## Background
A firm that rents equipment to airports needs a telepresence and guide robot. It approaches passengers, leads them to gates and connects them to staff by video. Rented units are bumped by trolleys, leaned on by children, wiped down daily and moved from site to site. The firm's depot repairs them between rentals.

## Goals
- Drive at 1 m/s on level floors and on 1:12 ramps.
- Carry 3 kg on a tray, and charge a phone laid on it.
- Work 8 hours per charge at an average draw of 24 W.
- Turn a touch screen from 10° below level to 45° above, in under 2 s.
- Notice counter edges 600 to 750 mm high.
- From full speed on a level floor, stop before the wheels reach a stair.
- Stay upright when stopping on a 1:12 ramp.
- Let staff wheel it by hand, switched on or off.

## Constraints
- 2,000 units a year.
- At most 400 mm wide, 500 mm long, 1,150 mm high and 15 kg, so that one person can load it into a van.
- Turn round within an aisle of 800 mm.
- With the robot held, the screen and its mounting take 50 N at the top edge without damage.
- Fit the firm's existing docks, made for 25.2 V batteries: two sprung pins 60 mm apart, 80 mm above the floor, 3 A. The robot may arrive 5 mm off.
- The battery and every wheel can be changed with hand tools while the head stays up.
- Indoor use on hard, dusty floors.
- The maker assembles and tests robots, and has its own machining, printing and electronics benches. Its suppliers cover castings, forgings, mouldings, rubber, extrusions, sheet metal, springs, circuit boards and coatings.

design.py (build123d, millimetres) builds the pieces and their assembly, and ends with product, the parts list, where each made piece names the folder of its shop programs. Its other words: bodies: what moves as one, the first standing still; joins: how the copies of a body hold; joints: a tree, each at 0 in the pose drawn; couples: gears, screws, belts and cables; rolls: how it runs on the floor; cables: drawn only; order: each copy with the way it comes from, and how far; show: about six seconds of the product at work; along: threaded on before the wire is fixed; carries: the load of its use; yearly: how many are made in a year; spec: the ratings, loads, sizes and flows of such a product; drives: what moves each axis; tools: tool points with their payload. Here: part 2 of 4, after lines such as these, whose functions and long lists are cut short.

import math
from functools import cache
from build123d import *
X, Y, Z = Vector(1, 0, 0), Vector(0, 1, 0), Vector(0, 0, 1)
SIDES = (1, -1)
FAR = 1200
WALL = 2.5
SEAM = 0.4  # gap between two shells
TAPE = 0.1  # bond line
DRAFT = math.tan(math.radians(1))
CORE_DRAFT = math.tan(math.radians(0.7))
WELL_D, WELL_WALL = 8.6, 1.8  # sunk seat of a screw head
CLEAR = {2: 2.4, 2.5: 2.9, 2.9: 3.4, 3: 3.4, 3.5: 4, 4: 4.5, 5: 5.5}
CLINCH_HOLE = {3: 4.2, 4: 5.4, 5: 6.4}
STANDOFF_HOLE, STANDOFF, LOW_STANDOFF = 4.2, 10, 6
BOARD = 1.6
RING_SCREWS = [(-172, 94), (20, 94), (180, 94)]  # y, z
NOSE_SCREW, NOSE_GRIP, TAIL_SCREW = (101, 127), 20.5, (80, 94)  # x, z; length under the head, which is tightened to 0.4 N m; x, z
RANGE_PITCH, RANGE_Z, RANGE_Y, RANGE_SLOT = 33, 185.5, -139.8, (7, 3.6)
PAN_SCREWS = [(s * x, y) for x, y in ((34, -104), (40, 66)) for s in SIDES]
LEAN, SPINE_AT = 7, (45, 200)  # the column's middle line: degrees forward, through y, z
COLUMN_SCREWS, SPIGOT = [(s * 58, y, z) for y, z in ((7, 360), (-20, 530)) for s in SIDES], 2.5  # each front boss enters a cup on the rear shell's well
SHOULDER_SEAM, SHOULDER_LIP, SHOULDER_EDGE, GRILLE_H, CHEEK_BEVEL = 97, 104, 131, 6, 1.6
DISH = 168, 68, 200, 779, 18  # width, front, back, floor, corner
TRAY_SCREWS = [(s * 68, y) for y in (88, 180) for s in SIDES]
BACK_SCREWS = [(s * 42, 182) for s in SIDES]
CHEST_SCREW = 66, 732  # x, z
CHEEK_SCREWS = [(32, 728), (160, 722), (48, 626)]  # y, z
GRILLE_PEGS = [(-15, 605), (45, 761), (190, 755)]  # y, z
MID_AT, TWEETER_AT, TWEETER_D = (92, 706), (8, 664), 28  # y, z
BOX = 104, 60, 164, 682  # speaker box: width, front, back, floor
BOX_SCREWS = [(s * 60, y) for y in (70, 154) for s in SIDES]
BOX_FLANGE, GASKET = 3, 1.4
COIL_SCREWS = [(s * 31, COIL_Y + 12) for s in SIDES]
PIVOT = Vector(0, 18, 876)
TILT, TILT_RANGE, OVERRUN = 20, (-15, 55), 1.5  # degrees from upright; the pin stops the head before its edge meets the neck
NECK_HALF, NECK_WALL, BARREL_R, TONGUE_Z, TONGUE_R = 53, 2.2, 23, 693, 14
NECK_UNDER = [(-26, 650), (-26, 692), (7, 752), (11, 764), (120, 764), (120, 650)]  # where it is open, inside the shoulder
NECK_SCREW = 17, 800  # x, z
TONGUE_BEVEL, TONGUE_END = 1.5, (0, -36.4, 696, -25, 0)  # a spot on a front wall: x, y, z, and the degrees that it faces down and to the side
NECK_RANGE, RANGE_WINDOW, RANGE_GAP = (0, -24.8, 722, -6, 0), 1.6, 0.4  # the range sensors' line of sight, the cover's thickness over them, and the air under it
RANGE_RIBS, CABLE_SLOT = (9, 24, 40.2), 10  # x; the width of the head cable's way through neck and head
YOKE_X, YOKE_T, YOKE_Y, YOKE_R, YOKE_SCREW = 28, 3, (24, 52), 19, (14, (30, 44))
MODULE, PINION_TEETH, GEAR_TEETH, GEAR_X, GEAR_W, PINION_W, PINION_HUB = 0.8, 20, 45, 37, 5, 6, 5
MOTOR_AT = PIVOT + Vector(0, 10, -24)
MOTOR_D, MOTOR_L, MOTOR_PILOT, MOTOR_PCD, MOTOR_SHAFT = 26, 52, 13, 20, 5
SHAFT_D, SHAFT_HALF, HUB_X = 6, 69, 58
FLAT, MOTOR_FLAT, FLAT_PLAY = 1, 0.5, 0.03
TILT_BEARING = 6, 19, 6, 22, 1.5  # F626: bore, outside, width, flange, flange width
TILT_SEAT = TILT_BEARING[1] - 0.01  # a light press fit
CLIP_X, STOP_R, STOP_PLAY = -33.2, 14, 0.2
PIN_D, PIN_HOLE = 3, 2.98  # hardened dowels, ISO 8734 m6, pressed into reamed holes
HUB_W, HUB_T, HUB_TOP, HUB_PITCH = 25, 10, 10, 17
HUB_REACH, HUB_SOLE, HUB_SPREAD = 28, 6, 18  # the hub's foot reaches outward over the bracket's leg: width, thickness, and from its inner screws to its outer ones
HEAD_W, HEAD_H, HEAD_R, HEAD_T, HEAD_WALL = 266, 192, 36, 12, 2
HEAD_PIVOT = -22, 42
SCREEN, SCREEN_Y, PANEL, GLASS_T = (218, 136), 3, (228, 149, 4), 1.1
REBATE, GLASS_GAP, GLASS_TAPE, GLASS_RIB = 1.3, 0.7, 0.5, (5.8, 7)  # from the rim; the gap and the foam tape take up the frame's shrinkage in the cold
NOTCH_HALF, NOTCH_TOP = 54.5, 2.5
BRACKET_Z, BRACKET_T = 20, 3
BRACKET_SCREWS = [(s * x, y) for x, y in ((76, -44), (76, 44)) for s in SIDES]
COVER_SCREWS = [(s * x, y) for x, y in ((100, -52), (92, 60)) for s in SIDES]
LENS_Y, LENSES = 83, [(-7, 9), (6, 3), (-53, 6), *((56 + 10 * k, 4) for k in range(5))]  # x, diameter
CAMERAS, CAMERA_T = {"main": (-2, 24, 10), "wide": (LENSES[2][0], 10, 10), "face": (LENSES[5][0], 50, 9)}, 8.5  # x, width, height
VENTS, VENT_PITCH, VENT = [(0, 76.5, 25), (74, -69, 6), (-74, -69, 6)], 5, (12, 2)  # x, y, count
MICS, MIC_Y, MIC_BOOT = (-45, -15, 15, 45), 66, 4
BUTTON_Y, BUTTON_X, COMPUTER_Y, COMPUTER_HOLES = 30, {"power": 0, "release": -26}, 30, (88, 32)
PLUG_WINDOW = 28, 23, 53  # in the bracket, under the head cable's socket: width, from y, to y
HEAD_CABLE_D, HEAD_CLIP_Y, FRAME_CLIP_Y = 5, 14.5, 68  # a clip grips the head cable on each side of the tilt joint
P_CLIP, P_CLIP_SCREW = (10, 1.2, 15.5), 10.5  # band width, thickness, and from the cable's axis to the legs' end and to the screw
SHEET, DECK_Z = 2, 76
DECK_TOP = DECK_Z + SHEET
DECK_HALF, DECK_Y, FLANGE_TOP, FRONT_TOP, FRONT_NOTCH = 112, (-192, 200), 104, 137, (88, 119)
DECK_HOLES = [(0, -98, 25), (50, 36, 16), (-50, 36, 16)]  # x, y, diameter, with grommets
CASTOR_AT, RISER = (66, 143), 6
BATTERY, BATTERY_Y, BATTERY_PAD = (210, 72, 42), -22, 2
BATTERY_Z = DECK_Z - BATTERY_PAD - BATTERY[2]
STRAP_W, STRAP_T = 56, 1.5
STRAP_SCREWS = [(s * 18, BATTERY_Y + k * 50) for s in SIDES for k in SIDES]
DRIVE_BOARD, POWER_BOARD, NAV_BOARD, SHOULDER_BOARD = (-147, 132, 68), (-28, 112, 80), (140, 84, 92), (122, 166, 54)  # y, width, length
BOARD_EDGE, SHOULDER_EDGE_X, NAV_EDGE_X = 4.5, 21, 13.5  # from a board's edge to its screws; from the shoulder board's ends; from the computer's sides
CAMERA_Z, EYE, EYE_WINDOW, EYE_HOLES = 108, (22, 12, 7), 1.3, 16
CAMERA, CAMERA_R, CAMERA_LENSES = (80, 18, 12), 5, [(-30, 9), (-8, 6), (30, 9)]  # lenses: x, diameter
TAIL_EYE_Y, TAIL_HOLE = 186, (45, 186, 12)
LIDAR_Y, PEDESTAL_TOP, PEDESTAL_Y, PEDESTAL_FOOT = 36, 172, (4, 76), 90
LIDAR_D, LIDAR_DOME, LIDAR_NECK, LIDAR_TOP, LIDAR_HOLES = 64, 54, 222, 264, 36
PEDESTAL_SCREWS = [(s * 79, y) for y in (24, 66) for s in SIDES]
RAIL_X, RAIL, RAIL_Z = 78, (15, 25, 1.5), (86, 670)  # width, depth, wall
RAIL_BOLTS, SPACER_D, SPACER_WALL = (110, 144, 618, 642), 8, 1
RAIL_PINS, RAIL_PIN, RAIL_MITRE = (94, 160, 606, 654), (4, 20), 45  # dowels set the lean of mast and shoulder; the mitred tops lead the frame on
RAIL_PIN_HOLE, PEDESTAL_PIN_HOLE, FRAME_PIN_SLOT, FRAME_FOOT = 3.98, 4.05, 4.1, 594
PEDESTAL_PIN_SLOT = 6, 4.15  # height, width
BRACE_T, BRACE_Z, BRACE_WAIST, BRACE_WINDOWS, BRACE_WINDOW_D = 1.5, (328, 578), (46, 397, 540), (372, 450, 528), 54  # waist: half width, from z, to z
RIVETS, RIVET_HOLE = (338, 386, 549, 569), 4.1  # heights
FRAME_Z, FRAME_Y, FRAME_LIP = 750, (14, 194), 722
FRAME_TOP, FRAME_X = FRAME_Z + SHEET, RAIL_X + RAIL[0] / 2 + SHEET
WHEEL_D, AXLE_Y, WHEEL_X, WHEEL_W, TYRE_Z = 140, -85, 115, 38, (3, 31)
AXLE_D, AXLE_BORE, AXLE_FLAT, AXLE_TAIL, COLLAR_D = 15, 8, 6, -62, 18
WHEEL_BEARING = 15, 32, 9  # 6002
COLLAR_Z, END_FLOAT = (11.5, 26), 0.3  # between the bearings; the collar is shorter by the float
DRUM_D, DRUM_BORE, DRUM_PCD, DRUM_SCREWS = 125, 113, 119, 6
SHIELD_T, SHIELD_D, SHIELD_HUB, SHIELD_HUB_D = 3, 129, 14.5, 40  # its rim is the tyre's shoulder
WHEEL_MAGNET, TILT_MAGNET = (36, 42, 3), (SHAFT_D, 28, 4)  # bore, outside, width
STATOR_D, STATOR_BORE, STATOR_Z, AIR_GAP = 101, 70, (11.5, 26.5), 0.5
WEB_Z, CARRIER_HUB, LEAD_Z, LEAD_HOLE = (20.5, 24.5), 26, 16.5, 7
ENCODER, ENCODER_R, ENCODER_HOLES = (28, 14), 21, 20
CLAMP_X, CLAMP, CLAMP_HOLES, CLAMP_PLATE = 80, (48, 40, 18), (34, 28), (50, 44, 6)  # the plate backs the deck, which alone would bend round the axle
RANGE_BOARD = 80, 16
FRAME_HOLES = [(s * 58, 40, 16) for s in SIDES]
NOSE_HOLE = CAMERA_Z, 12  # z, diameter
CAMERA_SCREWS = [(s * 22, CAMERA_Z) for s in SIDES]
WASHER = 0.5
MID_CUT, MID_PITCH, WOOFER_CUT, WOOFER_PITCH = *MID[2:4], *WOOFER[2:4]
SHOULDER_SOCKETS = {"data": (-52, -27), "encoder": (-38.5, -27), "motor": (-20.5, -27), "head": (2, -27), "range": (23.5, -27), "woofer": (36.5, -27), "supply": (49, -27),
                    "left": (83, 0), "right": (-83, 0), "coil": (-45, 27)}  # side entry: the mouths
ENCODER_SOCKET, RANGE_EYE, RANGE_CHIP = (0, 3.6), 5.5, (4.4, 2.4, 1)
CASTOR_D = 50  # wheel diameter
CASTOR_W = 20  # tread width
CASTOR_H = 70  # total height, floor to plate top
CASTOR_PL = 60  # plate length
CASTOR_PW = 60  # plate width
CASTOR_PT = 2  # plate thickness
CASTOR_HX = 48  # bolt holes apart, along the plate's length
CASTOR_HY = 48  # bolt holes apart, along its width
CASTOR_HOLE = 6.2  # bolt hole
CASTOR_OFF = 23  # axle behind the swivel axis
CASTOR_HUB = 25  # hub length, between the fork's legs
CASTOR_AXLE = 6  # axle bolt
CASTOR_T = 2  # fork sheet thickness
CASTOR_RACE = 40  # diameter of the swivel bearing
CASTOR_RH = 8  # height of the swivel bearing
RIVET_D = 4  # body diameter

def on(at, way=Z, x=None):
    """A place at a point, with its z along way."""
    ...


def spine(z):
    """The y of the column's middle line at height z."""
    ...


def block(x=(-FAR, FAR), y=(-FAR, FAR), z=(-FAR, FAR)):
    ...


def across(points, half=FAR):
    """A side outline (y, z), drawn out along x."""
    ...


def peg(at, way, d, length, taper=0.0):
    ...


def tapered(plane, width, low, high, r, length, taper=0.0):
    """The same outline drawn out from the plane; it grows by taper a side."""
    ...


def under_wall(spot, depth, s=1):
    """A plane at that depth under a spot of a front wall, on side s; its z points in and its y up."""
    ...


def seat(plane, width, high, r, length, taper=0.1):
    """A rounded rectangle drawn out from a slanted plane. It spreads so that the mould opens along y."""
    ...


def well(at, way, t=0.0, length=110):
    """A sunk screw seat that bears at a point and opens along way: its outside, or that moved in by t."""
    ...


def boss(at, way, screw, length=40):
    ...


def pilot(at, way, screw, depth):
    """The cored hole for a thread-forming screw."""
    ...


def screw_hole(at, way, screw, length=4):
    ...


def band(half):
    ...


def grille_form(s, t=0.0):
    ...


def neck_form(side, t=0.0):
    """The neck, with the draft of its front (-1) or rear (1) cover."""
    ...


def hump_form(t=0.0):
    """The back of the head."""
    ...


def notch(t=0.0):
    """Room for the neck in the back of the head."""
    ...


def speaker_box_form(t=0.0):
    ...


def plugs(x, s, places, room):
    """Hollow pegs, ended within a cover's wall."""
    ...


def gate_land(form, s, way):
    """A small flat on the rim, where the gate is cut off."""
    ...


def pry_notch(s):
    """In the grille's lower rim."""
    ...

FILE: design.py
def grille(s):
    with BuildPart() as cover:
        add([grille_form(s), gate_land(grille_form(s), s, -Z)])
        add([grille_form(s, 3), pry_notch(s)], mode=Mode.SUBTRACT)
        add(plugs(SHOULDER_EDGE, s, GRILLE_PEGS, grille_form(s, 1.5)))
        with BuildSketch(Plane.YZ.offset(s * SHOULDER_EDGE)):
            for at, r in ((MID_AT, 26), (TWEETER_AT, 14)):
                for k in range(-(r // 5), r // 5 + 1):
                    with Locations((at[0], at[1] + 5 * k)):
                        SlotOverall(2 * round(math.sqrt(r * r - 25 * k * k)), 2.6)
        extrude(amount=s * 10, mode=Mode.SUBTRACT)
    return cover.part


def make_grille_left():
    return grille(1)


def make_grille_right():
    return grille(-1)


def make_speaker_box():
    width, front, back, floor = BOX
    top, mid = FRAME_Z - GASKET, (front + back) / 2
    screws = [Vector(a * WOOFER_PITCH / 2, mid + b * WOOFER_PITCH / 2, floor) for a in SIDES for b in SIDES]
    with BuildPart() as box:
        add(speaker_box_form() & block(z=(0, top)))
        with BuildSketch(Plane.XY.offset(top)):
            with Locations((0, mid)):
                RectangleRounded(width + 8, back - front + 8, 12)
            for y in sorted({y for _, y in BOX_SCREWS}):
                with Locations((0, y)):
                    SlotCenterToCenter(2 * BOX_SCREWS[0][0], 13)
        extrude(amount=-BOX_FLANGE)
        add([peg((x, y, top), Z, 8, GASKET) for x, y in BOX_SCREWS])  # bear on the frame, and set the gasket's squeeze
        add([screw_hole((x, y, FRAME_Z), -Z, 4, GASKET + BOX_FLANGE) for x, y in BOX_SCREWS], mode=Mode.SUBTRACT)
        add(speaker_box_form(WALL), mode=Mode.SUBTRACT)
        add([peg(at + Z, Z, 7.4, 8, -CORE_DRAFT) for at in screws])
        add([peg(at - Z, Z, 2.8, 11) for at in screws] + [peg((0, mid, floor - 1), Z, WOOFER_CUT, 5), peg((0, front + 9, floor - 1), Z, 3.2, 5)], mode=Mode.SUBTRACT)  # a drop of glue seals the leads in
    return box.part


RANGE_SEAT = Plane(under_wall(NECK_RANGE, RANGE_WINDOW + RANGE_GAP + RANGE_CHIP[2] - TAPE) * Pos(0, -RANGE_EYE))


def range_recesses():
    """The range board's seat, and a window before each of its sensors. The tongue leans back 18 degrees more than the board, so each window is a prism,
    which turns the sensor's cone down to between 8 degrees above and 19 below the level: 450 ahead it covers the heights of chest and shoulder."""
    windows = [seat(Plane(under_wall(NECK_RANGE, RANGE_WINDOW) * Pos(k * RANGE_PITCH, 0)), RANGE_CHIP[0] + 1, RANGE_CHIP[1] + 1, 0.5, 2) for k in (-1, 0, 1)]
    return [seat(RANGE_SEAT, RANGE_BOARD[0] + 0.2, RANGE_BOARD[1] + 0.2, 1, 3), *windows]


def tongue_bevel():
    """What the bevel takes off the tongue's lower end."""
    plane, width = under_wall(TONGUE_END, TONGUE_BEVEL), 2 * NECK_HALF
    low = (TONGUE_Z - plane.origin.Z) / plane.y_dir.Z
    return tapered(plane, width + 10, low - 5, low + TONGUE_R + 4, 1, -4) - tapered(plane.offset(1), width + 2, low - 1, 60, TONGUE_R + 2, -6, -1)


def make_neck_front():
    """Of black PC that passes infrared: three range sensors look through its tongue."""
    screws = [Vector(s * NECK_SCREW[0], YOKE_Y[0], NECK_SCREW[1]) for s in SIDES]
    ribs = [tapered(Plane((RANGE_SEAT * Pos(s * x, 0, BOARD)).position, X, -Y), 1.2, -RANGE_BOARD[1] / 2 - 2, RANGE_BOARD[1] / 2 + 2, 0.5, 12, CORE_DRAFT) for x in RANGE_RIBS for s in SIDES]
    with BuildPart() as cover:
        add((neck_form(-1) & block(y=(-FAR, PIVOT.Y - SEAM / 4))) - across(NECK_UNDER))
        add([peg(at, -Y, 2.2 * 2.9, 8, CORE_DRAFT) for at in screws])
        add(neck_form(-1, NECK_WALL).cut(*(boss(at, -Y, 2.9) for at in screws), *ribs), mode=Mode.SUBTRACT)
        add([*(pilot(at, -Y, 2.9, 9) for at in screws), *range_recesses(), tongue_bevel()], mode=Mode.SUBTRACT)
        add([peg(PIVOT - X * 60, X, SHAFT_D + 1.5, 120), band(CABLE_SLOT / 2) & block(z=(PIVOT.Z - 6, FAR))], mode=Mode.SUBTRACT)  # shaft and cable
    return cover.part


def neck_wells(t):
    return [well((s * NECK_SCREW[0], YOKE_Y[0] + YOKE_T, NECK_SCREW[1]), Y, t, 45) for s in SIDES]


def make_neck_rear():
    with BuildPart() as cover:
        add((neck_form(1) & block(y=(PIVOT.Y + SEAM / 4, FAR))) - across(NECK_UNDER))
        add(neck_form(1, NECK_WALL).cut(*neck_wells(0)), mode=Mode.SUBTRACT)
        add(neck_wells(WELL_WALL) + [screw_hole((s * NECK_SCREW[0], YOKE_Y[0] + YOKE_T, NECK_SCREW[1]), Y, 2.9) for s in SIDES], mode=Mode.SUBTRACT)
        add([peg(PIVOT - X * 60, X, SHAFT_D + 1.5, 120), band(CABLE_SLOT / 2) & block(y=(0, PIVOT.Y + 6), z=(PIVOT.Z + 2, FAR))], mode=Mode.SUBTRACT)
    return cover.part


def head_rim(t=0.0, z=0.0, length=HEAD_T):
    return tapered(Plane.XY.offset(z), HEAD_W - 2 * t, t - HEAD_H / 2, HEAD_H / 2 - t, HEAD_R - t, length, -1.5 * DRAFT)


def make_head_frame():
    ledge_z, floor, (outer, inner) = GLASS_T + GLASS_TAPE, HEAD_T - HEAD_WALL, GLASS_RIB
    with BuildPart() as frame:
        add(head_rim())
        add([head_rim(REBATE, -1, ledge_z + 1), head_rim(3.3, -1, floor + 1)], mode=Mode.SUBTRACT)  # rebate for the glass, and the room behind
        add(tapered(Plane.XY.offset(ledge_z), HEAD_W - 2 * outer, outer - HEAD_H / 2, HEAD_H / 2 - outer, HEAD_R - outer, floor - 1, CORE_DRAFT))  # a second land for the tape
        add(head_rim(inner, -1, floor + 1), mode=Mode.SUBTRACT)
        for grow, z, depth, mode in ((1.4, floor + 1, -3, Mode.ADD), (0.1, floor, -3, Mode.SUBTRACT)):  # a fence round each camera
            add([tapered(Plane((x, LENS_Y, z)), width + 2 * grow, -high / 2 - grow, high / 2 + grow, 1, depth) for x, width, high in CAMERAS.values()], mode=mode)
        add([peg((x, y, BRACKET_Z), -Z, 6.4, BRACKET_Z - HEAD_T + 1, DRAFT) for x, y in BRACKET_SCREWS + COVER_SCREWS])
        add([pilot((x, y, BRACKET_Z), -Z, 2.9, 8.6) for x, y in BRACKET_SCREWS + COVER_SCREWS], mode=Mode.SUBTRACT)
        with BuildSketch():  # ways for the flat cables of display and cameras
            with Locations((0, 73.4)):
                SlotOverall(150, 6)
        extrude(amount=HEAD_T, mode=Mode.SUBTRACT)
    return frame.part


def make_glass_tape():
    with BuildPart() as tape:
        with BuildSketch():
            for t, mode in ((REBATE + GLASS_GAP + 0.2, Mode.ADD), (GLASS_RIB[1] + 0.2, Mode.SUBTRACT)):
                RectangleRounded(HEAD_W - 2 * t, HEAD_H - 2 * t, HEAD_R - t, mode=mode)
        extrude(amount=GLASS_TAPE)
    return tape.part


def cover_wells(t):
    return [well((x, y, BRACKET_Z), Z, t, 30) for x, y in COVER_SCREWS]


def cover_slots(grow=0.0):
    """Open toward the front: for the tilt shaft, and for the cable from the neck."""
    y, z = HEAD_PIVOT
    shaft = tapered(Plane.YZ.offset(-NOTCH_HALF - 4), SHAFT_D + 2 + 2 * grow, 0, z + 4 + grow, 3.9 + grow, 2 * NOTCH_HALF + 8).moved(Location((0, y, 0)))
    return [shaft, band(CABLE_SLOT / 2 + grow) & block(y=(0, NOTCH_TOP + 5), z=(0, 19.5 + grow))]


def make_head_cover():
    with BuildPart() as cover:
        add(hump_form() - notch())
        add(hump_form(HEAD_WALL).cut(notch(HEAD_WALL), *cover_wells(0)), mode=Mode.SUBTRACT)
        add(cover_wells(WELL_WALL) + [screw_hole((x, y, BRACKET_Z), Z, 2.9) for x, y in COVER_SCREWS] + cover_slots(), mode=Mode.SUBTRACT)
        add([peg((x, BUTTON_Y, 50), Z, 12.2, 10) for x in BUTTON_X.values()] + [peg((x, MIC_Y, 25), Z, MIC_BOOT + 0.2, 30) for x in MICS], mode=Mode.SUBTRACT)
        with BuildSketch(Plane.XY.offset(BRACKET_Z)):  # air comes in beside the neck and leaves at the top
            for x, y, count in VENTS:
                with Locations((x, y)), GridLocations(VENT_PITCH, 1, count, 1):
                    SlotOverall(*VENT, rotation=90)
        extrude(amount=30, mode=Mode.SUBTRACT)
    return cover.part


# ---------------------------------------------------------------- Sheet metal, rails and pads


def bent(plane, points, t):
    """The section of a sheet that follows the middle line through the points, with an inside radius of one thickness."""
    with BuildSketch(plane) as section:
        with BuildLine():
            FilletPolyline(*points, radius=1.5 * t)
        trace(line_width=t)
    return section.sketch


def holes(places, way, d, length=8):
    """Holes through a sheet, centred on the points."""
    return [peg(Vector(at) - way * length / 2, way, d, length) for at in places]


def at_z(points, z):
    return [Vector(p[0], p[1], z) for p in points]


def board_screws(board, from_ends=BOARD_EDGE):
    y, width, length = board
    return [(a * (width / 2 - from_ends), y + b * (length / 2 - BOARD_EDGE)) for a in SIDES for b in SIDES]


CASTOR_SCREWS = [(s * CASTOR_AT[0] + a * CASTOR_HX / 2, CASTOR_AT[1] + b * CASTOR_HY / 2) for s in SIDES for a in SIDES for b in SIDES]
CLAMP_SCREWS = [(s * CLAMP_X + a * CLAMP_HOLES[0] / 2, AXLE_Y + b * CLAMP_HOLES[1] / 2) for s in SIDES for a in SIDES for b in SIDES]
DECK_STANDOFFS = board_screws(DRIVE_BOARD) + board_screws(POWER_BOARD) + board_screws(NAV_BOARD, NAV_EDGE_X)
SHOULDER_STANDOFFS = board_screws(SHOULDER_BOARD, SHOULDER_EDGE_X)
EYE_SCREWS = [(s * EYE_HOLES / 2, TAIL_EYE_Y) for s in SIDES]
LIDAR_SCREWS = [(a * LIDAR_HOLES / 2, LIDAR_Y + b * LIDAR_HOLES / 2) for a in SIDES for b in SIDES]
YOKE_SCREWS = [(s * YOKE_SCREW[0], y) for s in SIDES for y in YOKE_SCREW[1]]
HUB_SCREWS = [(s * (HUB_X + HUB_T / 2 + u), HEAD_PIVOT[0] + k * HUB_PITCH / 2) for s in SIDES for u in (0, HUB_SPREAD) for k in SIDES]
COMPUTER_SCREWS = [(a * COMPUTER_HOLES[0] / 2, COMPUTER_Y + b * COMPUTER_HOLES[1] / 2) for a in SIDES for b in SIDES]
RAIL_LENGTH = round((RAIL_Z[1] - RAIL_Z[0]) / math.cos(math.radians(LEAN)))
RAIL_HOLES, RAIL_PIN_HOLES, RAIL_RIVET_HOLES = ([(z - RAIL_Z[0]) / math.cos(math.radians(LEAN)) for z in heights] for heights in (RAIL_BOLTS, RAIL_PINS, RIVETS))
RAIL_BORES = [CLEAR[5], CLEAR[5], CLINCH_HOLE[5], CLINCH_HOLE[5]]  # in the inner wall: the upper bolts' nuts are clinched in it
SPINE_UP = Z.rotate(Axis.X, LEAN)
RAIL_FRONTS = Plane((0, spine(RAIL_Z[0]), RAIL_Z[0]), X, X.cross(SPINE_UP)).offset(RAIL[1] / 2)  # y runs up the rails from their feet
BRACE_RIVETS = [(s * RAIL_X, v) for s in SIDES for v in RAIL_RIVET_HOLES]
FRAME_CLIP, HEAD_CLIP = (SHOULDER_SOCKETS["head"][0] + P_CLIP_SCREW, FRAME_CLIP_Y), (P_CLIP_SCREW, HEAD_CLIP_Y)  # their screws
PEDESTAL_X = RAIL_X - RAIL[0] / 2
TO_MOTOR = (MOTOR_AT - PIVOT).normalized()
MOTOR_SCREWS = [MOTOR_AT + TO_MOTOR.rotate(Axis.X, a) * MOTOR_PCD / 2 for a in (0, 120, 240)]
TILT_ENCODER = on(PIVOT + TO_MOTOR * ENCODER_R - X * (YOKE_X + YOKE_T + WASHER), -X, TO_MOTOR.cross(-X))
HEAD_BACK = Y.rotate(Axis.X, -TILT)


def make_chassis():
    mid, side, (front, back) = DECK_Z + SHEET / 2, DECK_HALF - SHEET / 2, DECK_Y
    with BuildPart() as deck:
        extrude(bent(Plane.XZ.offset(-front - 3 * SHEET), [(-side, FLANGE_TOP), (-side, mid), (side, mid), (side, FLANGE_TOP)], SHEET), back - front - 6 * SHEET, Y)
        ends = [(front + SHEET / 2, FRONT_TOP), (front + SHEET / 2, mid), (back - SHEET / 2, mid), (back - SHEET / 2, FLANGE_TOP)]
        extrude(bent(Plane.YZ, ends, SHEET), DECK_HALF - 2 * SHEET, both=True)
        with BuildSketch(Plane.XY.offset(DECK_Z)):
            for places, d in ((PAN_SCREWS + STRAP_SCREWS + PEDESTAL_SCREWS, CLINCH_HOLE[4]), (CASTOR_SCREWS, CLINCH_HOLE[5]), (CLAMP_SCREWS, CLEAR[5]), (DECK_STANDOFFS, STANDOFF_HOLE),
                              (EYE_SCREWS, CLEAR[2]), (LIDAR_SCREWS[1::2], 6)):  # a key reaches the lidar's screws from below
                with Locations(*places):
                    Circle(d / 2)
            for x, y, d in (*DECK_HOLES, TAIL_HOLE):
                with Locations((x, y)):
                    Circle(d / 2)
            for at, size in (((0, DRIVE_BOARD[0]), (104, 50)), ((0, 132), (40, 76)), ((0, 56), (48, 36)), *(((s * x, y), size) for s in SIDES for x, y, size in ((80, -26, (44, 54)), (86, DRIVE_BOARD[0], (32, 60))))):  # windows for air
                with Locations(at):
                    RectangleRounded(*size, 8)
        extrude(amount=SHEET, mode=Mode.SUBTRACT)
        add(tapered(Plane.XZ.offset(-front + 1), 2 * FRONT_NOTCH[0], FRONT_NOTCH[1], FRONT_TOP + 20, 8, -SHEET - 2), mode=Mode.SUBTRACT)
        add(holes([(s * DECK_HALF, y, z) for s in SIDES for y, z in RING_SCREWS], X, CLINCH_HOLE[4]), mode=Mode.SUBTRACT)
        add(holes([(s * x, y, z) for s in SIDES for y, (x, z) in zip(DECK_Y, (NOSE_SCREW, TAIL_SCREW))], Y, CLINCH_HOLE[4]), mode=Mode.SUBTRACT)
        add(holes([(x, front, z) for x, z in CAMERA_SCREWS], Y, CLEAR[3]) + holes([(0, front, NOSE_HOLE[0])], Y, NOSE_HOLE[1]), mode=Mode.SUBTRACT)
    return deck.part


def make_lidar_pedestal():
    """Carries the lidar and ties both rails to the deck."""
    x, low, high = PEDESTAL_X - SHEET / 2, DECK_TOP + SHEET / 2, PEDESTAL_TOP - SHEET / 2
    with BuildPart() as pedestal:
        extrude(bent(Plane.XZ.offset(-PEDESTAL_Y[0]), [(-PEDESTAL_FOOT, low), (-x, low), (-x, high), (x, high), (x, low), (PEDESTAL_FOOT, low)], SHEET), PEDESTAL_Y[1] - PEDESTAL_Y[0], Y)
        add(holes(at_z(PEDESTAL_SCREWS, low), Z, CLEAR[4]) + holes(at_z(LIDAR_SCREWS, high), Z, CLEAR[3]) + holes([(0, LIDAR_Y, high)], Z, 16), mode=Mode.SUBTRACT)
        for heights, d in ((RAIL_BOLTS[:2], CLINCH_HOLE[5]), (RAIL_PINS[:1], PEDESTAL_PIN_HOLE)):
            add(holes([(s * x, spine(z), z) for s in SIDES for z in heights], X, d), mode=Mode.SUBTRACT)
        with BuildSketch(Plane((0, spine(RAIL_PINS[1]), RAIL_PINS[1]), Z, X)):  # a rail's first dowel places it, and its second, in an upright slot, sets its lean
            SlotOverall(*PEDESTAL_PIN_SLOT)
        extrude(amount=PEDESTAL_X, both=True, mode=Mode.SUBTRACT)
        with BuildSketch(Plane.XY.offset(PEDESTAL_TOP)):  # windows beside the lidar
            with Locations((0, sum(PEDESTAL_Y) / 2)), GridLocations(94, 1, 2, 1):
                RectangleRounded(26, 54, 6)
        extrude(amount=-SHEET, mode=Mode.SUBTRACT)
        with BuildSketch(Plane.YZ):  # and in front of the rails
            with Locations((PEDESTAL_Y[0] + 22, (low + high) / 2)):
                RectangleRounded(24, 60, 8)
        extrude(amount=PEDESTAL_X, both=True, mode=Mode.SUBTRACT)
    return pedestal.part


def make_battery_strap():
    y, top, low = BATTERY[1] / 2 + 1.5 + STRAP_T / 2, DECK_Z - STRAP_T / 2, BATTERY_Z - STRAP_T / 2
    with BuildPart() as strap:
        extrude(bent(Plane.YZ, [(BATTERY_Y + v, z) for v, z in ((-y - 20, top), (-y, top), (-y, low), (y, low), (y, top), (y + 20, top))], STRAP_T), STRAP_W / 2, both=True)
        add(holes(at_z(STRAP_SCREWS, top), Z, CLEAR[4]), mode=Mode.SUBTRACT)
    return strap.part


def make_spine_rail():
    width, depth, wall = RAIL
    with BuildPart() as rail:
        with BuildSketch():
            Rectangle(width, depth)
            Rectangle(width - 2 * wall, depth - 2 * wall, mode=Mode.SUBTRACT)
        extrude(amount=RAIL_LENGTH + width)
        split(bisect_by=Plane((0, 0, RAIL_LENGTH), z_dir=Z.rotate(Axis.Y, RAIL_MITRE)), keep=Keep.BOTTOM)
        add([peg((0, 0, z), -X, d, width) for z, d in zip(RAIL_HOLES, RAIL_BORES)] + holes([(0, 0, z) for z in RAIL_PIN_HOLES], X, RAIL_PIN_HOLE, 2 * width), mode=Mode.SUBTRACT)
        add([peg((0, 0, z), X, SPACER_D + 0.1, width) for z in RAIL_HOLES], mode=Mode.SUBTRACT)
        add(holes([(0, 0, z) for z in RAIL_RIVET_HOLES], Y, RIVET_HOLE, 2 * depth), mode=Mode.SUBTRACT)  # through both faces, so that one rail serves either side
    return rail.part


def on_brace(z):
    """How far up the rails their front faces reach height z."""
    return (z - RAIL_FRONTS.origin.Z) / SPINE_UP.Z


def make_spine_brace():
    """Riveted across both rails above the lidar's window, it keeps the mast from swaying sideways. Its waist clears ties, ribs and the upper wells."""
    side, waist, (low, high), (neck, head) = RAIL_X + 2 * RIVET_D, BRACE_WAIST[0], map(on_brace, BRACE_Z), map(on_brace, BRACE_WAIST[1:])
    half = [(side, low), (side, neck), (waist, neck), (waist, head), (side, head), (side, high)]
    with BuildPart() as brace:
        with BuildSketch() as plate:
            Polygon(*half, *((-u, v) for u, v in half[::-1]), align=None)
            fillet(plate.vertices(), 5)
            for places, d in ((BRACE_RIVETS, RIVET_HOLE), ([(0, on_brace(z)) for z in BRACE_WINDOWS], BRACE_WINDOW_D), ([(x, on_brace(z)) for x, _, z in COLUMN_SCREWS[:2]], 16)):
                with Locations(*places):
                    Circle(d / 2, mode=Mode.SUBTRACT)
        extrude(amount=BRACE_T)
    return brace.part


def make_rail_spacer():
    """Passes the rail's outer wall and bears on the inner one, so that the bolt doesn't crush the tube."""
    with BuildPart() as spacer:
        with BuildSketch():
            Circle(SPACER_D / 2)
            Circle(SPACER_D / 2 - SPACER_WALL, mode=Mode.SUBTRACT)
        extrude(amount=RAIL[0] - RAIL[2])
    return spacer.part


def make_shoulder_frame():
    x, mid, (front, back) = FRAME_X - SHEET / 2, FRAME_Z + SHEET / 2, FRAME_Y
    with BuildPart() as frame:
        extrude(bent(Plane.XZ, [(-x, 590), (-x, mid), (x, mid), (x, 590)], SHEET), back, both=True)
        add(across([(front + 6, 760), (back, 760), (back, 738), (170, 708), (120, 662), (62, 612), (30, FRAME_FOOT), (-19, FRAME_FOOT), (-26, 660), (front + 6, 738)]), mode=Mode.INTERSECT)
        extrude(bent(Plane.YZ, [(front + SHEET / 2, FRAME_LIP), (front + SHEET / 2, mid), (front + 16, mid)], SHEET), CHEST_SCREW[0] + 12, both=True)
        add(holes(at_z([*TRAY_SCREWS, *BACK_SCREWS, *BOX_SCREWS, FRAME_CLIP], mid), Z, CLINCH_HOLE[4]) + holes(at_z(YOKE_SCREWS, mid), Z, CLEAR[4]), mode=Mode.SUBTRACT)
        add(holes(at_z(SHOULDER_STANDOFFS + COIL_SCREWS, mid), Z, STANDOFF_HOLE) + [h for u, v, d in FRAME_HOLES for h in holes([(u, v, mid)], Z, d)], mode=Mode.SUBTRACT)
        add(holes([(s * CHEST_SCREW[0], front, CHEST_SCREW[1]) for s in SIDES], Y, CLEAR[3.5]), mode=Mode.SUBTRACT)
        for s in SIDES:
            add(holes([(s * x, *p) for p in CHEEK_SCREWS], X, CLINCH_HOLE[4]) + holes([(s * x, spine(z), z) for z in RAIL_BOLTS[2:]], X, CLEAR[5]) + holes([(s * x, 66, 688)], X, 64), mode=Mode.SUBTRACT)
        mouth = (FRAME_FOOT - RAIL_PINS[3]) / SPINE_UP.Z
        with BuildSketch(Plane((0, spine(RAIL_PINS[3]), RAIL_PINS[3]), SPINE_UP, X)):  # a flared slot slides over each rail's two dowels, and its end rests on the upper one
            with Locations((RAIL_PIN[0] / 2 - 40, 0)):
                SlotOverall(80, FRAME_PIN_SLOT)
            Polygon((mouth + 8, 0), (mouth - 2, 6), (mouth - 2, -6), align=None)
        extrude(amount=FRAME_X, both=True, mode=Mode.SUBTRACT)
    return frame.part


def yoke(s):
    """One side of the neck's yoke: a bearing seat, a foot, and a tab for the neck's covers."""
    x, (front, back), z = s * (YOKE_X + YOKE_T / 2), YOKE_Y, NECK_SCREW[1]
    knee, edge = FRAME_TOP + 2 * YOKE_T, front + 2 * YOKE_T
    with BuildPart() as side:
        with BuildSketch(Plane.YZ.offset(x)):
            Polygon((front - 2, knee), (back, knee), (back, z - 10), (back - 2, z + 12), (MOTOR_AT.Y + 14, MOTOR_AT.Z), (PIVOT.Y + 16, PIVOT.Z), (PIVOT.Y - 16, PIVOT.Z - 6),
                    (MOTOR_AT.Y - 13, MOTOR_AT.Z - 10), (edge, z + 16), (edge, z - 16), (front - 2, z - 22), align=None)
            with Locations((PIVOT.Y, PIVOT.Z)):
                Circle(YOKE_R)
        extrude(amount=YOKE_T / 2, both=True)
        extrude(bent(Plane.XZ.offset(2 - front), [(x, knee + 5), (x, FRAME_TOP + YOKE_T / 2), (s * 6, FRAME_TOP + YOKE_T / 2)], YOKE_T), back - front + 2, Y)
        extrude(bent(Plane.XY.offset(z), [(x, edge + 5), (x, front + YOKE_T / 2), (s * 10, front + YOKE_T / 2)], YOKE_T), 9, both=True)
        add(holes([PIVOT + X * x], X, TILT_SEAT) + holes([(s * NECK_SCREW[0], front, z)], Y, CLEAR[2.9]), mode=Mode.SUBTRACT)
        add(holes([(s * YOKE_SCREW[0], y, FRAME_TOP) for y in YOKE_SCREW[1]], Z, CLINCH_HOLE[4]), mode=Mode.SUBTRACT)
        if s > 0:
            add(holes([MOTOR_AT + X * x], X, MOTOR_PILOT + 0.1) + holes([at + X * x for at in MOTOR_SCREWS], X, 2.2), mode=Mode.SUBTRACT)
            beyond = OVERRUN - math.degrees(STOP_PLAY / STOP_R)  # the slot's round ends add their play
            with BuildSketch(Plane.YZ.offset(x)):  # the stop pin's slot
                with BuildLine(mode=Mode.PRIVATE) as path:
                    CenterArc((PIVOT.Y, PIVOT.Z), STOP_R, 90 - TILT_RANGE[1] - beyond, TILT_RANGE[1] - TILT_RANGE[0] + 2 * beyond)
                SlotArc(path.wire(), PIN_D + 2 * STOP_PLAY)
            extrude(amount=YOKE_T, both=True, mode=Mode.SUBTRACT)
        else:
            add(holes([(TILT_ENCODER * Pos(k * ENCODER_HOLES / 2, 0, -2)).position for k in SIDES], X, 3), mode=Mode.SUBTRACT)  # M3
    return side.part


def make_yoke_left():
    return yoke(1)


def make_yoke_right():
    return yoke(-1)

def make_screen_bracket():
    x, inner, low, high, top = BRACKET_SCREWS[0][0] + 12, HUB_X - 0.5, BRACKET_SCREWS[0][1] - 8, BRACKET_SCREWS[2][1] + 8, MIC_Y + 5
    half = [(inner, NOTCH_TOP + 5), (inner, low), (x, low), (x, high), (inner, top)]
    with BuildPart() as bracket:
        with BuildSketch(Plane.XY.offset(BRACKET_Z)) as plate:
            Polygon(*half, *((-u, v) for u, v in half[::-1]), align=None)
            fillet(plate.vertices(), 2)
            for places, d in ((BRACKET_SCREWS + HUB_SCREWS, CLEAR[3]), (COMPUTER_SCREWS, STANDOFF_HOLE), ([HEAD_CLIP], CLINCH_HOLE[4])):
                with Locations(*places):
                    Circle(d / 2, mode=Mode.SUBTRACT)
            with Locations((0, sum(PLUG_WINDOW[1:]) / 2)):
                RectangleRounded(PLUG_WINDOW[0], PLUG_WINDOW[2] - PLUG_WINDOW[1], 2, mode=Mode.SUBTRACT)
        extrude(amount=BRACKET_T)
    return bracket.part


def pad(width, length, t, r, screws=(), d=0):
    with BuildPart() as sheet:
        with BuildSketch():
            RectangleRounded(width, length, r)
            if screws:
                with Locations(*screws):
                    Circle(d / 2, mode=Mode.SUBTRACT)
        extrude(amount=t)
    return sheet.part


def make_castor_riser():
    with BuildPart() as riser:
        with BuildSketch():
            RectangleRounded(CASTOR_PL + 8, CASTOR_PW + 8, 10)
            Circle(24, mode=Mode.SUBTRACT)
            with GridLocations(CASTOR_HX, CASTOR_HY, 2, 2):
                Circle(3.25, mode=Mode.SUBTRACT)
        extrude(amount=RISER)
    return riser.part


def make_clamp_plate():
    return pad(*CLAMP_PLATE, 4, [(x - CLAMP_X, y - AXLE_Y) for x, y in CLAMP_SCREWS[:4]], CLINCH_HOLE[5])


def make_camera_boot():
    """Squeezed between the path camera and its pane, it shuts the projector's light off from the imagers."""
    with BuildPart() as boot:
        with BuildSketch():
            RectangleRounded(*CAMERA[:2], CAMERA_R)
            for x, d in CAMERA_LENSES:
                with Locations((x, 0)):
                    Circle(d / 2 + 0.5, mode=Mode.SUBTRACT)
        extrude(amount=2)
    return boot.part


def make_battery_pad():
    return pad(84, BATTERY[1] - 8, BATTERY_PAD + 1, 5)


def make_tray_mat():
    return pad(DISH[0] - 1, DISH[2] - DISH[1] - 1, 1.5, DISH[4] - 0.5)


def make_box_gasket():
    width, front, back, _ = BOX
    with BuildPart() as gasket:
        with BuildSketch():
            with Locations((0, (front + back) / 2)):
                RectangleRounded(width + 7, back - front + 7, 12)
                RectangleRounded(width - 4, back - front - 4, 9, mode=Mode.SUBTRACT)
        extrude(amount=2)
    return gasket.part


def make_power_board():
    return circuit_board(POWER_BOARD)


def make_drive_board():
    return circuit_board(DRIVE_BOARD)


def make_shoulder_board():
    return circuit_board(SHOULDER_BOARD, SHOULDER_EDGE_X)


def circuit_board(board, from_ends=BOARD_EDGE):
    return pad(*board[1:], BOARD, 3, board_screws((0, *board[1:]), from_ends), 3.2)


def make_encoder_board():
    return pad(*ENCODER, BOARD, 3, [(s * ENCODER_HOLES / 2, 0) for s in SIDES], 3.2)


def make_range_board():
    return pad(*RANGE_BOARD, BOARD, 1)


# ---------------------------------------------------------------- Hub motor

DRUM_R, SEAT_R = DRUM_D / 2, (WHEEL_BEARING[1] - 0.02) / 2  # N7: the outer rings turn, so they are pressed in, with retaining compound
AXLE_END, FLOOR_Z = COLLAR_Z[1] + WHEEL_BEARING[2] - 0.5, COLLAR_Z[1] + WHEEL_BEARING[2]
LEAD_IN_D, AXLE_SEAT, PRESS = AXLE_D - 0.1, AXLE_D - 0.01, 0.04  # g6: the inner rings slide on, so the wheel can be opened
TAIL_D, AXLE_STOP = 13, CLAMP_X + CLAMP[0] / 2 - WHEEL_X  # the clamp lies in a waist of the tail, whose shoulders keep the wheel in its track both ways
AXLE_HEAD = AXLE_STOP - CLAMP[0] - 0.4
COLLAR_END, PIN_PLAY, PIN_SLOT_END = COLLAR_Z[1] - END_FLOAT, 0.03, LEAD_Z + PIN_D / 2 + 0.3
ROTOR_Z = STATOR_Z[0] - 1.5, STATOR_Z[1] + 1.5
AXLE_TURNED = [(LEAD_IN_D / 2 - 0.5, AXLE_TAIL), (LEAD_IN_D / 2, AXLE_TAIL + 0.5), (LEAD_IN_D / 2, AXLE_HEAD), (TAIL_D / 2, AXLE_HEAD), (TAIL_D / 2, AXLE_STOP),
               (LEAD_IN_D / 2, AXLE_STOP), (LEAD_IN_D / 2, 1), (AXLE_SEAT / 2, 2), (AXLE_SEAT / 2, COLLAR_Z[0]),
               ((COLLAR_D + PRESS) / 2, COLLAR_Z[0]), ((COLLAR_D + PRESS) / 2, COLLAR_END - 1), (COLLAR_D / 2 - 0.3, COLLAR_END), (AXLE_SEAT / 2, COLLAR_END),
               (AXLE_SEAT / 2, AXLE_END - 0.5), (AXLE_D / 2 - 0.5, AXLE_END)]
AXLE_BORE_END = LEAD_Z + 4
CARRIER_SEAT, CARRIER_RIM, CARRIER_FLANGE = STATOR_BORE - 0.04, 3.5, 1.5
CAST_STOCK, MAGNET_SEAT = 0.5, WHEEL_MAGNET[0] - 0.06
CLAMP_TOP = AXLE_FLAT - 1  # the axle's flat stands proud, and bears on the deck: four screws at 1.5 N m press it on with 6 kN, and the clamp never bottoms


def drum_r(z):
    """The drum's outside, with its draft."""
    return DRUM_R - (z - SHIELD_T) * DRAFT


def turned(outline):
    """A half section (r, z), turned about z; a third number rounds that corner."""
    with BuildPart() as piece:
        with BuildSketch(Plane.XZ) as section:
            Polygon(*(corner[:2] for corner in outline), align=None)
            for r, z, radius in (corner for corner in outline if len(corner) == 3):
                fillet(section.vertices().sort_by_distance((r, z, 0))[0], radius)
        revolve(axis=Axis.Z)
    return piece.part


def sleeve(bore, outside, low, high):
    return turned([(bore / 2, low), (outside / 2, low), (outside / 2, high), (bore / 2, high)])


def drilled(at, way, d, depth, tap=0, tap_depth=0):
    """A blind hole with the drill's point, and its thread."""
    outline = [(0, -1), *([(tap / 2, -1), (tap / 2, tap_depth), (d / 2, tap_depth)] if tap else [(d / 2, -1)]), (d / 2, depth), (0, depth + 0.3 * d)]
    return turned(outline).moved(on(at, way))


DRUM_HOLES = [(DRUM_PCD / 2 * math.cos(k * math.tau / DRUM_SCREWS), DRUM_PCD / 2 * math.sin(k * math.tau / DRUM_SCREWS)) for k in range(DRUM_SCREWS)]
WHEEL_ENCODER = on((0, ENCODER_R, WEB_Z[0] - WASHER), -Z, -X)


def make_axle():
    with BuildPart() as axle:
        add(turned([(0, AXLE_TAIL), *AXLE_TURNED, (0, AXLE_END)]))
        add(drilled((0, 0, AXLE_TAIL), Z, AXLE_BORE, AXLE_BORE_END - AXLE_TAIL), mode=Mode.SUBTRACT)
        add([block(x=(AXLE_FLAT, 20), z=(AXLE_TAIL - 1, -1)), peg((0, 0, LEAD_Z), X, LEAD_HOLE, 20)], mode=Mode.SUBTRACT)  # the flat, and the leads' way out
        add(peg((0, 0, LEAD_Z), -X, PIN_HOLE, 20), mode=Mode.SUBTRACT)  # for the pin that keys the carrier
    return axle.part


def make_stator_carrier():
    bore, hub, seat, (low, high) = COLLAR_D / 2, CARRIER_HUB / 2, CARRIER_SEAT / 2, STATOR_Z
    rim, flange, top = seat - CARRIER_RIM, seat + CARRIER_FLANGE, high + CARRIER_FLANGE
    with BuildPart() as carrier:
        add(turned([(bore, low + 1), (bore + 0.5, low + 0.5), (hub, low + 0.5), (hub, WEB_Z[0]), (rim, WEB_Z[0]), (rim, low), (seat - 0.5, low), (seat, low + 0.5), (seat, high),
                    (flange, high), (flange, top), (rim, top), (rim, WEB_Z[1]), (bore, WEB_Z[1])]))
        add(tapered(Plane.XY.offset(low), 2 * hub, -LEAD_HOLE / 2, LEAD_HOLE / 2, 1, WEB_Z[0] - 0.5 - low).moved(Location((hub + 2, 0, 0))), mode=Mode.SUBTRACT)  # notch for the leads
        add(block(x=(-hub - 1, 0), y=(-PIN_D / 2 - PIN_PLAY, PIN_D / 2 + PIN_PLAY), z=(low, PIN_SLOT_END)), mode=Mode.SUBTRACT)  # slot for the axle's pin
        add(holes([(s * ENCODER_HOLES / 2, ENCODER_R, WEB_Z[1]) for s in SIDES], Z, 3, 9), mode=Mode.SUBTRACT)  # M3
    return carrier.part


def drum_outline(stock=0.0):
    """Half section of the drum; stock is left on the faces that are turned."""
    bore, mouth, hub, floor = DRUM_BORE / 2, SHIELD_T - stock, COLLAR_Z[1], FLOOR_Z
    rim = [(bore - 0.5, mouth)] if stock else [(bore - 0.95, ROTOR_Z[1]), (bore, ROTOR_Z[1]), (bore, mouth + 0.5), (bore + 0.5, mouth)]
    seat = [(SEAT_R - 2.3, floor - stock), (SEAT_R - 0.75, floor - stock), (SEAT_R - 0.3, hub)] if stock else [(SEAT_R - 2.3, floor), (SEAT_R, floor), (SEAT_R, hub + 0.5), (SEAT_R + 0.5, hub)]
    return [(0, WHEEL_W), (0, floor + 1), (SEAT_R - 2.4, floor + 1), *seat, (SEAT_R + 3.6, hub), (SEAT_R + 4, floor - 1), (SEAT_R + 5, floor), (bore - 2, floor), (bore - 1.05, floor - 1), *rim,
            (drum_r(mouth), mouth), (drum_r(WHEEL_W - 3), WHEEL_W - 3), (drum_r(WHEEL_W) - 3, WHEEL_W)]


def make_wheel_drum():
    with BuildPart() as drum:
        add(turned(drum_outline()))
        add([drilled((x, y, SHIELD_T), Z, 2.05, 9.5, 2.5, 7) for x, y in DRUM_HOLES], mode=Mode.SUBTRACT)
    return drum.part


def shield_outline(stock=0.0):
    spigot, seat, hub, t = DRUM_BORE / 2 - 0.02, COLLAR_Z[0] - WHEEL_BEARING[2], SHIELD_HUB_D / 2, SHIELD_T
    magnet, step = MAGNET_SEAT / 2, SHIELD_HUB - WHEEL_MAGNET[2]
    if stock:
        rim = [(SHIELD_D / 2 - 0.1, t + stock), (spigot + 0.6, t + stock, 0.6), (spigot + 0.4, t + 2.5)]
        nose = [(hub + 0.6, step + stock), (magnet + 0.6, step + stock, 0.6), (magnet + 0.45, SHIELD_HUB), (SEAT_R - 0.3, SHIELD_HUB), (SEAT_R - 0.9, seat + stock, 0.6), (SEAT_R - 3, seat + stock)]
    else:
        rim = [(SHIELD_D / 2 - 0.1, t), (spigot, t), (spigot, t + 2), (spigot - 0.5, t + 2.5)]
        nose = [(hub + 0.6, step), (magnet, step), (magnet, SHIELD_HUB), (SEAT_R + 0.5, SHIELD_HUB), (SEAT_R, SHIELD_HUB - 0.5), (SEAT_R, seat), (SEAT_R - 3, seat)]
    return [(SEAT_R - 3.15, 0), (SHIELD_D / 2, 0), *rim, (spigot - 2.5, t + 2.5), (spigot - 3.5, t, 1), (hub + 0.9, t, 1.5), *nose]


def make_end_shield():
    with BuildPart() as shield:
        add(turned(shield_outline()))
        add(holes(at_z(DRUM_HOLES, 1), Z, 2.7), mode=Mode.SUBTRACT)
    return shield.part


def make_tyre():
    low, high = TYRE_Z
    with BuildPart() as tyre:
        with BuildSketch(Plane.XZ) as section:
            with BuildLine():
                Polyline((WHEEL_D / 2 - 1.5, low), (drum_r(low) + 0.03, low), (drum_r(high) + 0.03, high), (WHEEL_D / 2 - 1.5, high))
                ThreePointArc((WHEEL_D / 2 - 1.5, high), (WHEEL_D / 2, (low + high) / 2), (WHEEL_D / 2 - 1.5, low))
            make_face()
            fillet(section.vertices().sort_by(Axis.X)[-2:], 3)
        revolve(axis=Axis.Z)
    return tyre.part


def clamp_section():
    _, width, high = CLAMP
    saddle = TAIL_D + 0.2
    with BuildSketch() as section:
        with Locations((0, CLAMP_TOP - high / 2)):
            RectangleRounded(width, high, 1)
        with Locations((0, saddle - TAIL_D / 2)):
            SlotOverall(2 * saddle, saddle, rotation=90, mode=Mode.SUBTRACT)
    return section.sketch


def make_axle_clamp():
    with BuildPart() as clamp:
        extrude(clamp_section(), CLAMP[0] / 2, both=True)
        add(holes([(b * CLAMP_HOLES[1] / 2, 0, a * CLAMP_HOLES[0] / 2) for a in SIDES for b in SIDES], Y, CLEAR[5], 40), mode=Mode.SUBTRACT)
    return clamp.part


CONTACT_D, CONTACT_T, CONTACT_STEM = 16, 2, 12


def make_charging_contact():
    return turned([(0, CONTACT_T), (CONTACT_D / 2 - 0.8, CONTACT_T), (CONTACT_D / 2, CONTACT_T - 0.8), (CONTACT_D / 2, 0), (2, 0), (2, -1), (1.5, -1), (1.5, -2.5), (2, -2.5),
                   (2, 0.5 - CONTACT_STEM), (1.5, -CONTACT_STEM), (0, -CONTACT_STEM)])  # M4


# ---------------------------------------------------------------- Tilt drive

# The gear turns the head through a slip clutch: two linings, squeezed with 355 N by a disc spring. The nut is set to slip at 2 N m, and locked with compound.
# A harder push moves the head to its stop, whose pin sits in the hub. With a fifth more friction the pinion takes 142 N and the gearhead 1.07 N m, within their ratings.
CLUTCH_SLIP = 2
BACKLASH, PINION_HUB_D, BOSS_D, BOSS_X = 0.06, 12, 9, YOKE_X + YOKE_T + TILT_BEARING[4]
LINING, CLUTCH_PLATE = (12.2, 24, 0.5), (26, 2)  # bore, outside, thickness; outside, thickness
DISC_SPRING_OD, DISC_SPRING_ID, DISC_SPRING_T, DISC_SPRING_L0, DISC_SPRING_H0 = 25, 12.2, 0.7, 1.6, 0.9  # DIN 2093 C: outside, inside, thickness, free height, travel to flat
DISC_FITTED = DISC_SPRING_L0 - 0.25  # the nut presses it to this height
CLUTCH_D, CLUTCH_PITCH, CLUTCH_PLAY, CLUTCH_FLANGE, CLUTCH_FLAT, CLUTCH_NUT = 12, 1, 0.04, (36, 3.5), 5, (16, 3)  # the sleeve carries the gear and an M12 x 1 thread
CLUTCH_X = GEAR_X - LINING[2]  # the flange's face; along the hub, from there:
PLATE_Z = GEAR_W + 2 * LINING[2]
SPRING_Z = PLATE_Z + CLUTCH_PLATE[1]
NUT_Z = SPRING_Z + DISC_FITTED
SLEEVE_END, BOSS_Z, SET_SCREW_Z = 13, BOSS_X - CLUTCH_X, PLATE_Z / 2
SHAFT_FLATS = [(-SHAFT_HALF, 0.5 - HUB_X), (BOSS_X - 0.5, SHAFT_HALF)]
JOURNAL_D, CLIP_GROOVE = SHAFT_D - 0.02, (5, 0.75)


def teeth(count):
    """The outline of an involute gear, 20 degrees, with a tooth on +x."""
    pitch = MODULE * count / 2
    base, tip, root = pitch * math.cos(math.radians(20)), pitch + MODULE, pitch - 1.25 * MODULE
    involute = lambda r: math.tan(a := math.acos(min(base / r, 1))) - a
    half = lambda r: (math.pi * MODULE / 2 - BACKLASH) / (2 * pitch) + involute(pitch) - involute(r)
    radii = [root + (tip - root) * k / 5 for k in range(6)]
    polar = lambda r, a: Vector(r * math.cos(a), r * math.sin(a))
    edges = []
    for k in range(count):
        a, step = k * math.tau / count, math.tau / count
        rise, fall = [polar(r, a - half(r)) for r in radii], [polar(r, a + half(r)) for r in radii[::-1]]
        edges += [Edge.make_spline(rise), Edge.make_three_point_arc(rise[-1], polar(tip, a), fall[0]), Edge.make_spline(fall),
                  Edge.make_three_point_arc(fall[-1], polar(root, a + step / 2), polar(root, a + step - half(root)))]
    return Face(Wire(edges))


def flatted(d, flat):
    """The section of a bore that takes a shaft with a flat on +x. The flat carries the torque, a set screw takes up the play."""
    with BuildSketch() as section:
        Circle(d / 2)
        with Locations((d - flat + FLAT_PLAY, 0)):
            Rectangle(d, d, mode=Mode.SUBTRACT)
    return section.sketch.face()


def make_tilt_gear():
    with BuildPart() as gear:
        extrude(teeth(GEAR_TEETH), GEAR_W, Z)
        add(peg((0, 0, 0), Z, CLUTCH_D, GEAR_W), mode=Mode.SUBTRACT)
    return gear.part


def make_tilt_pinion():
    with BuildPart() as pinion:
        extrude(teeth(PINION_TEETH), PINION_W, Z)
        add(peg((0, 0, PINION_W), Z, PINION_HUB_D, PINION_HUB))
        extrude(flatted(MOTOR_SHAFT, MOTOR_FLAT), 20, Z, both=True, mode=Mode.SUBTRACT)
        add(peg((0, 0, PINION_W + PINION_HUB / 2), X, 3, PINION_HUB_D), mode=Mode.SUBTRACT)  # M3 for the set screw
    return pinion.part


def make_clutch_hub():
    r, (flange, t) = (CLUTCH_D - CLUTCH_PLAY) / 2, CLUTCH_FLANGE
    with BuildPart() as hub:  # its boss bears on the bearing's inner ring
        add(turned([(0, BOSS_Z), (BOSS_D / 2, BOSS_Z), (BOSS_D / 2, -t), (flange / 2, -t), (flange / 2, 0), (r, 0), (r, SLEEVE_END - 0.6), (r - 0.6, SLEEVE_END), (0, SLEEVE_END)]))
        extrude(flatted(SHAFT_D, FLAT), 20, Z, both=True, mode=Mode.SUBTRACT)
        add(block(x=(CLUTCH_FLAT, 9), z=(PLATE_Z - LINING[2], 20)), mode=Mode.SUBTRACT)  # keys the plate
        add([peg((0, 0, SET_SCREW_Z), X, 3, CLUTCH_D), *holes([(0, STOP_R, 0)], Z, PIN_HOLE)], mode=Mode.SUBTRACT)  # M3 for the set screw; the stop pin
    return hub.part


def make_clutch_plate():
    with BuildPart() as plate:
        add(peg((0, 0, 0), Z, *CLUTCH_PLATE))
        extrude(flatted(CLUTCH_D + 0.2, CLUTCH_D / 2 - CLUTCH_FLAT), CLUTCH_PLATE[1], Z, mode=Mode.SUBTRACT)
    return plate.part


def make_tilt_shaft():
    r, (groove, width) = JOURNAL_D / 2, CLIP_GROOVE
    with BuildPart() as shaft:
        add(turned([(0, -SHAFT_HALF), (r - 0.4, -SHAFT_HALF), (r, 0.4 - SHAFT_HALF), (r, CLIP_X - width), (groove / 2, CLIP_X - width), (groove / 2, CLIP_X), (r, CLIP_X),
                    (r, SHAFT_HALF - 0.4), (r - 0.4, SHAFT_HALF), (0, SHAFT_HALF)]))
        add([block(x=(SHAFT_D / 2 - FLAT, 9), z=span) for span in SHAFT_FLATS], mode=Mode.SUBTRACT)
    return shaft.part


HUB_FOOT = BRACKET_Z + BRACKET_T - HEAD_PIVOT[1]


def make_head_hub():
    with BuildPart() as hub:
        with Locations((0, 0, HUB_FOOT)):
            Box(HUB_T, HUB_W, HUB_TOP - HUB_FOOT, align=(Align.CENTER, Align.CENTER, Align.MIN))
        with Locations((-HUB_T / 2, 0, HUB_FOOT)):  # the foot, which loads the bracket's leg across its width
            Box(HUB_REACH, HUB_W, HUB_SOLE, align=(Align.MIN, Align.CENTER, Align.MIN))
        extrude(Plane(origin=(0, 0, 0), x_dir=Z, z_dir=X) * flatted(SHAFT_D, FLAT), HUB_T, X, both=True, mode=Mode.SUBTRACT)
        add(peg((0, 0, 0), Z, 4, 20), mode=Mode.SUBTRACT)  # M4 for the set screw
        add([drilled((u, s * HUB_PITCH / 2, HUB_FOOT), Z, 2.5, 10.5, 3, 8) for u in (0, HUB_SPREAD) for s in SIDES], mode=Mode.SUBTRACT)
    return hub.part


# ---------------------------------------------------------------- Units as sold


def make_castor_plate():
    with BuildPart() as plate:
        with Locations((0, 0, -CASTOR_PT / 2)):
            Box(CASTOR_PL, CASTOR_PW, CASTOR_PT)
        fillet(plate.edges().filter_by(Axis.Z), 2.5 * CASTOR_PT)
        with GridLocations(CASTOR_HX, CASTOR_HY, 2, 2):
            Hole(CASTOR_HOLE / 2)
        with Locations((0, 0, -CASTOR_PT)):  # upper ball race
            Cone(0.36 * CASTOR_RACE, 0.46 * CASTOR_RACE, 0.45 * CASTOR_RH, rotation=(180, 0, 0), align=(Align.CENTER, Align.CENTER, Align.MIN))
        floor = CASTOR_PT + CASTOR_RH + CASTOR_T
        with Locations((0, 0, -floor / 2 - 0.2)):  # king pin, riveted under the fork
            Cylinder(CASTOR_AXLE / 2 + 1, floor + 0.4 - CASTOR_PT)
        with Locations((0, 0, -floor - 0.2)):
            Cone(0.8 * CASTOR_AXLE + 1, 0.6 * CASTOR_AXLE, 0.3 * CASTOR_AXLE, rotation=(180, 0, 0), align=(Align.CENTER, Align.CENTER, Align.MIN))
        Cylinder(0.8 * CASTOR_AXLE, CASTOR_PT, mode=Mode.SUBTRACT)  # the pin's head lies sunk in the plate
    return plate.part


def make_castor_fork():
    top, axle = -CASTOR_PT - CASTOR_RH, CASTOR_D / 2 - CASTOR_H
    with BuildPart() as fork:
        with BuildSketch(Plane.YZ):  # bent sheet: a crown and two legs
            with Locations((0, top - CASTOR_H)):
                RectangleRounded(CASTOR_HUB + 2 * CASTOR_T, 2 * CASTOR_H, 2.5 * CASTOR_T)
                RectangleRounded(CASTOR_HUB, 2 * CASTOR_H - 2 * CASTOR_T, 1.5 * CASTOR_T, mode=Mode.SUBTRACT)
        extrude(amount=2 * CASTOR_D, both=True)
        with BuildSketch(Plane.XZ):  # outline from the side
            with Locations((-CASTOR_OFF, axle)):
                Circle(1.3 * CASTOR_AXLE)
            with Locations((0, top - CASTOR_RH / 2)):
                Rectangle(CASTOR_RACE, CASTOR_RH)
            make_hull()
        extrude(amount=CASTOR_D, both=True, mode=Mode.INTERSECT)
        with Locations((0, 0, top)):  # lower ball race
            Cone(CASTOR_RACE / 2, 0.46 * CASTOR_RACE, 0.5 * CASTOR_RH, align=(Align.CENTER, Align.CENTER, Align.MIN))
        with Locations((0, 0, top)):
            Cylinder(CASTOR_AXLE / 2 + 1.1, 3 * CASTOR_RH, mode=Mode.SUBTRACT)
        with Locations(Location((-CASTOR_OFF, 0, axle), (90, 0, 0))):
            Cylinder(CASTOR_AXLE / 2, CASTOR_HUB + 2 * CASTOR_T + 1.6 * CASTOR_AXLE)
        for side in (-1, 1):  # bolt head and nut
            with BuildSketch(Plane((-CASTOR_OFF, side * (CASTOR_HUB / 2 + CASTOR_T), axle), (1, 0, 0), (0, side, 0))):
                RegularPolygon(0.8 * CASTOR_AXLE, 6, major_radius=False)
            extrude(amount=0.65 * CASTOR_AXLE)
    return fork.part


def make_castor_wheel():
    with BuildPart() as wheel:
        with Locations(Location((-CASTOR_OFF, 0, CASTOR_D / 2 - CASTOR_H), (90, 0, 0))):
            Cylinder(CASTOR_D / 2, CASTOR_W)
        fillet(wheel.edges().filter_by(GeomType.CIRCLE), 0.16 * CASTOR_W)
        for side in (-1, 1):
            with Locations(Location((-CASTOR_OFF, side * CASTOR_W / 2, CASTOR_D / 2 - CASTOR_H), (90, 0, 0))):
                Cylinder(0.38 * CASTOR_D, 0.06 * CASTOR_W, mode=Mode.SUBTRACT)  # the rim lies in from the tread
                Cylinder(0.33 * CASTOR_D, 0.6 * CASTOR_W, mode=Mode.SUBTRACT)
        with Locations(Location((-CASTOR_OFF, 0, CASTOR_D / 2 - CASTOR_H), (90, 0, 0))):
            Cylinder(0.9 * CASTOR_AXLE + 2, CASTOR_HUB - 0.4)
            Cylinder(CASTOR_AXLE / 2 + 0.1, 2 * CASTOR_HUB, mode=Mode.SUBTRACT)
    return wheel.part


def speaker_frame(width, deep, cut, pitch, hole, basket, magnet_d, magnet_t, magnet_hole, plate):
    a, b = cut / 2 - 1.5, min(magnet_d / 2 + 3, cut / 2 - 2)
    with BuildPart() as frame:
        with BuildSketch(Plane.XZ):  # 0.8 mm sheet, pressed to a bowl
            with BuildLine():
                Polyline((0, -basket), (b, -basket), (a + 0.9, 0), (a + 0.9, 0.8), (a, 0.8), (b - 0.9, -basket + 0.8), (0, -basket + 0.8), close=True)
            make_face()
        revolve(axis=Axis.Z)
        with PolarLocations((a + b) / 2, 4):
            with Locations((0, 0, -basket * 0.48)):
                Box(12, cut * 0.42, basket * 0.5, mode=Mode.SUBTRACT)  # windows behind the cone
        with BuildSketch():
            with BuildSketch(mode=Mode.PRIVATE) as rounds:
                Circle(width / 2)
                with GridLocations(pitch, pitch, 2, 2):
                    Circle(hole)
            make_hull(rounds.sketch.edges())
            Circle(a, mode=Mode.SUBTRACT)
            with GridLocations(pitch, pitch, 2, 2):
                Circle(hole / 2, mode=Mode.SUBTRACT)
        extrude(amount=0.8)
        with Locations((0, 0, -basket), (0, 0, -basket - plate - magnet_t)):
            Cylinder(magnet_d / 2 - 1, plate, align=(Align.CENTER, Align.CENTER, Align.MAX))
        with Locations((0, 0, -basket)):
            Cylinder(magnet_hole / 2 - 2, deep - basket, align=(Align.CENTER, Align.CENTER, Align.MAX))  # the pole
    return frame.part


def speaker_magnet(width, deep, cut, pitch, hole, basket, magnet_d, magnet_t, magnet_hole, plate):
    with BuildPart() as magnet:
        with Locations((0, 0, -basket - plate)):
            Cylinder(magnet_d / 2, magnet_t, align=(Align.CENTER, Align.CENTER, Align.MAX))
            Cylinder(magnet_hole / 2, magnet_t, align=(Align.CENTER, Align.CENTER, Align.MAX), mode=Mode.SUBTRACT)
        chamfer(magnet.edges().filter_by(GeomType.CIRCLE), 0.5)
    return magnet.part
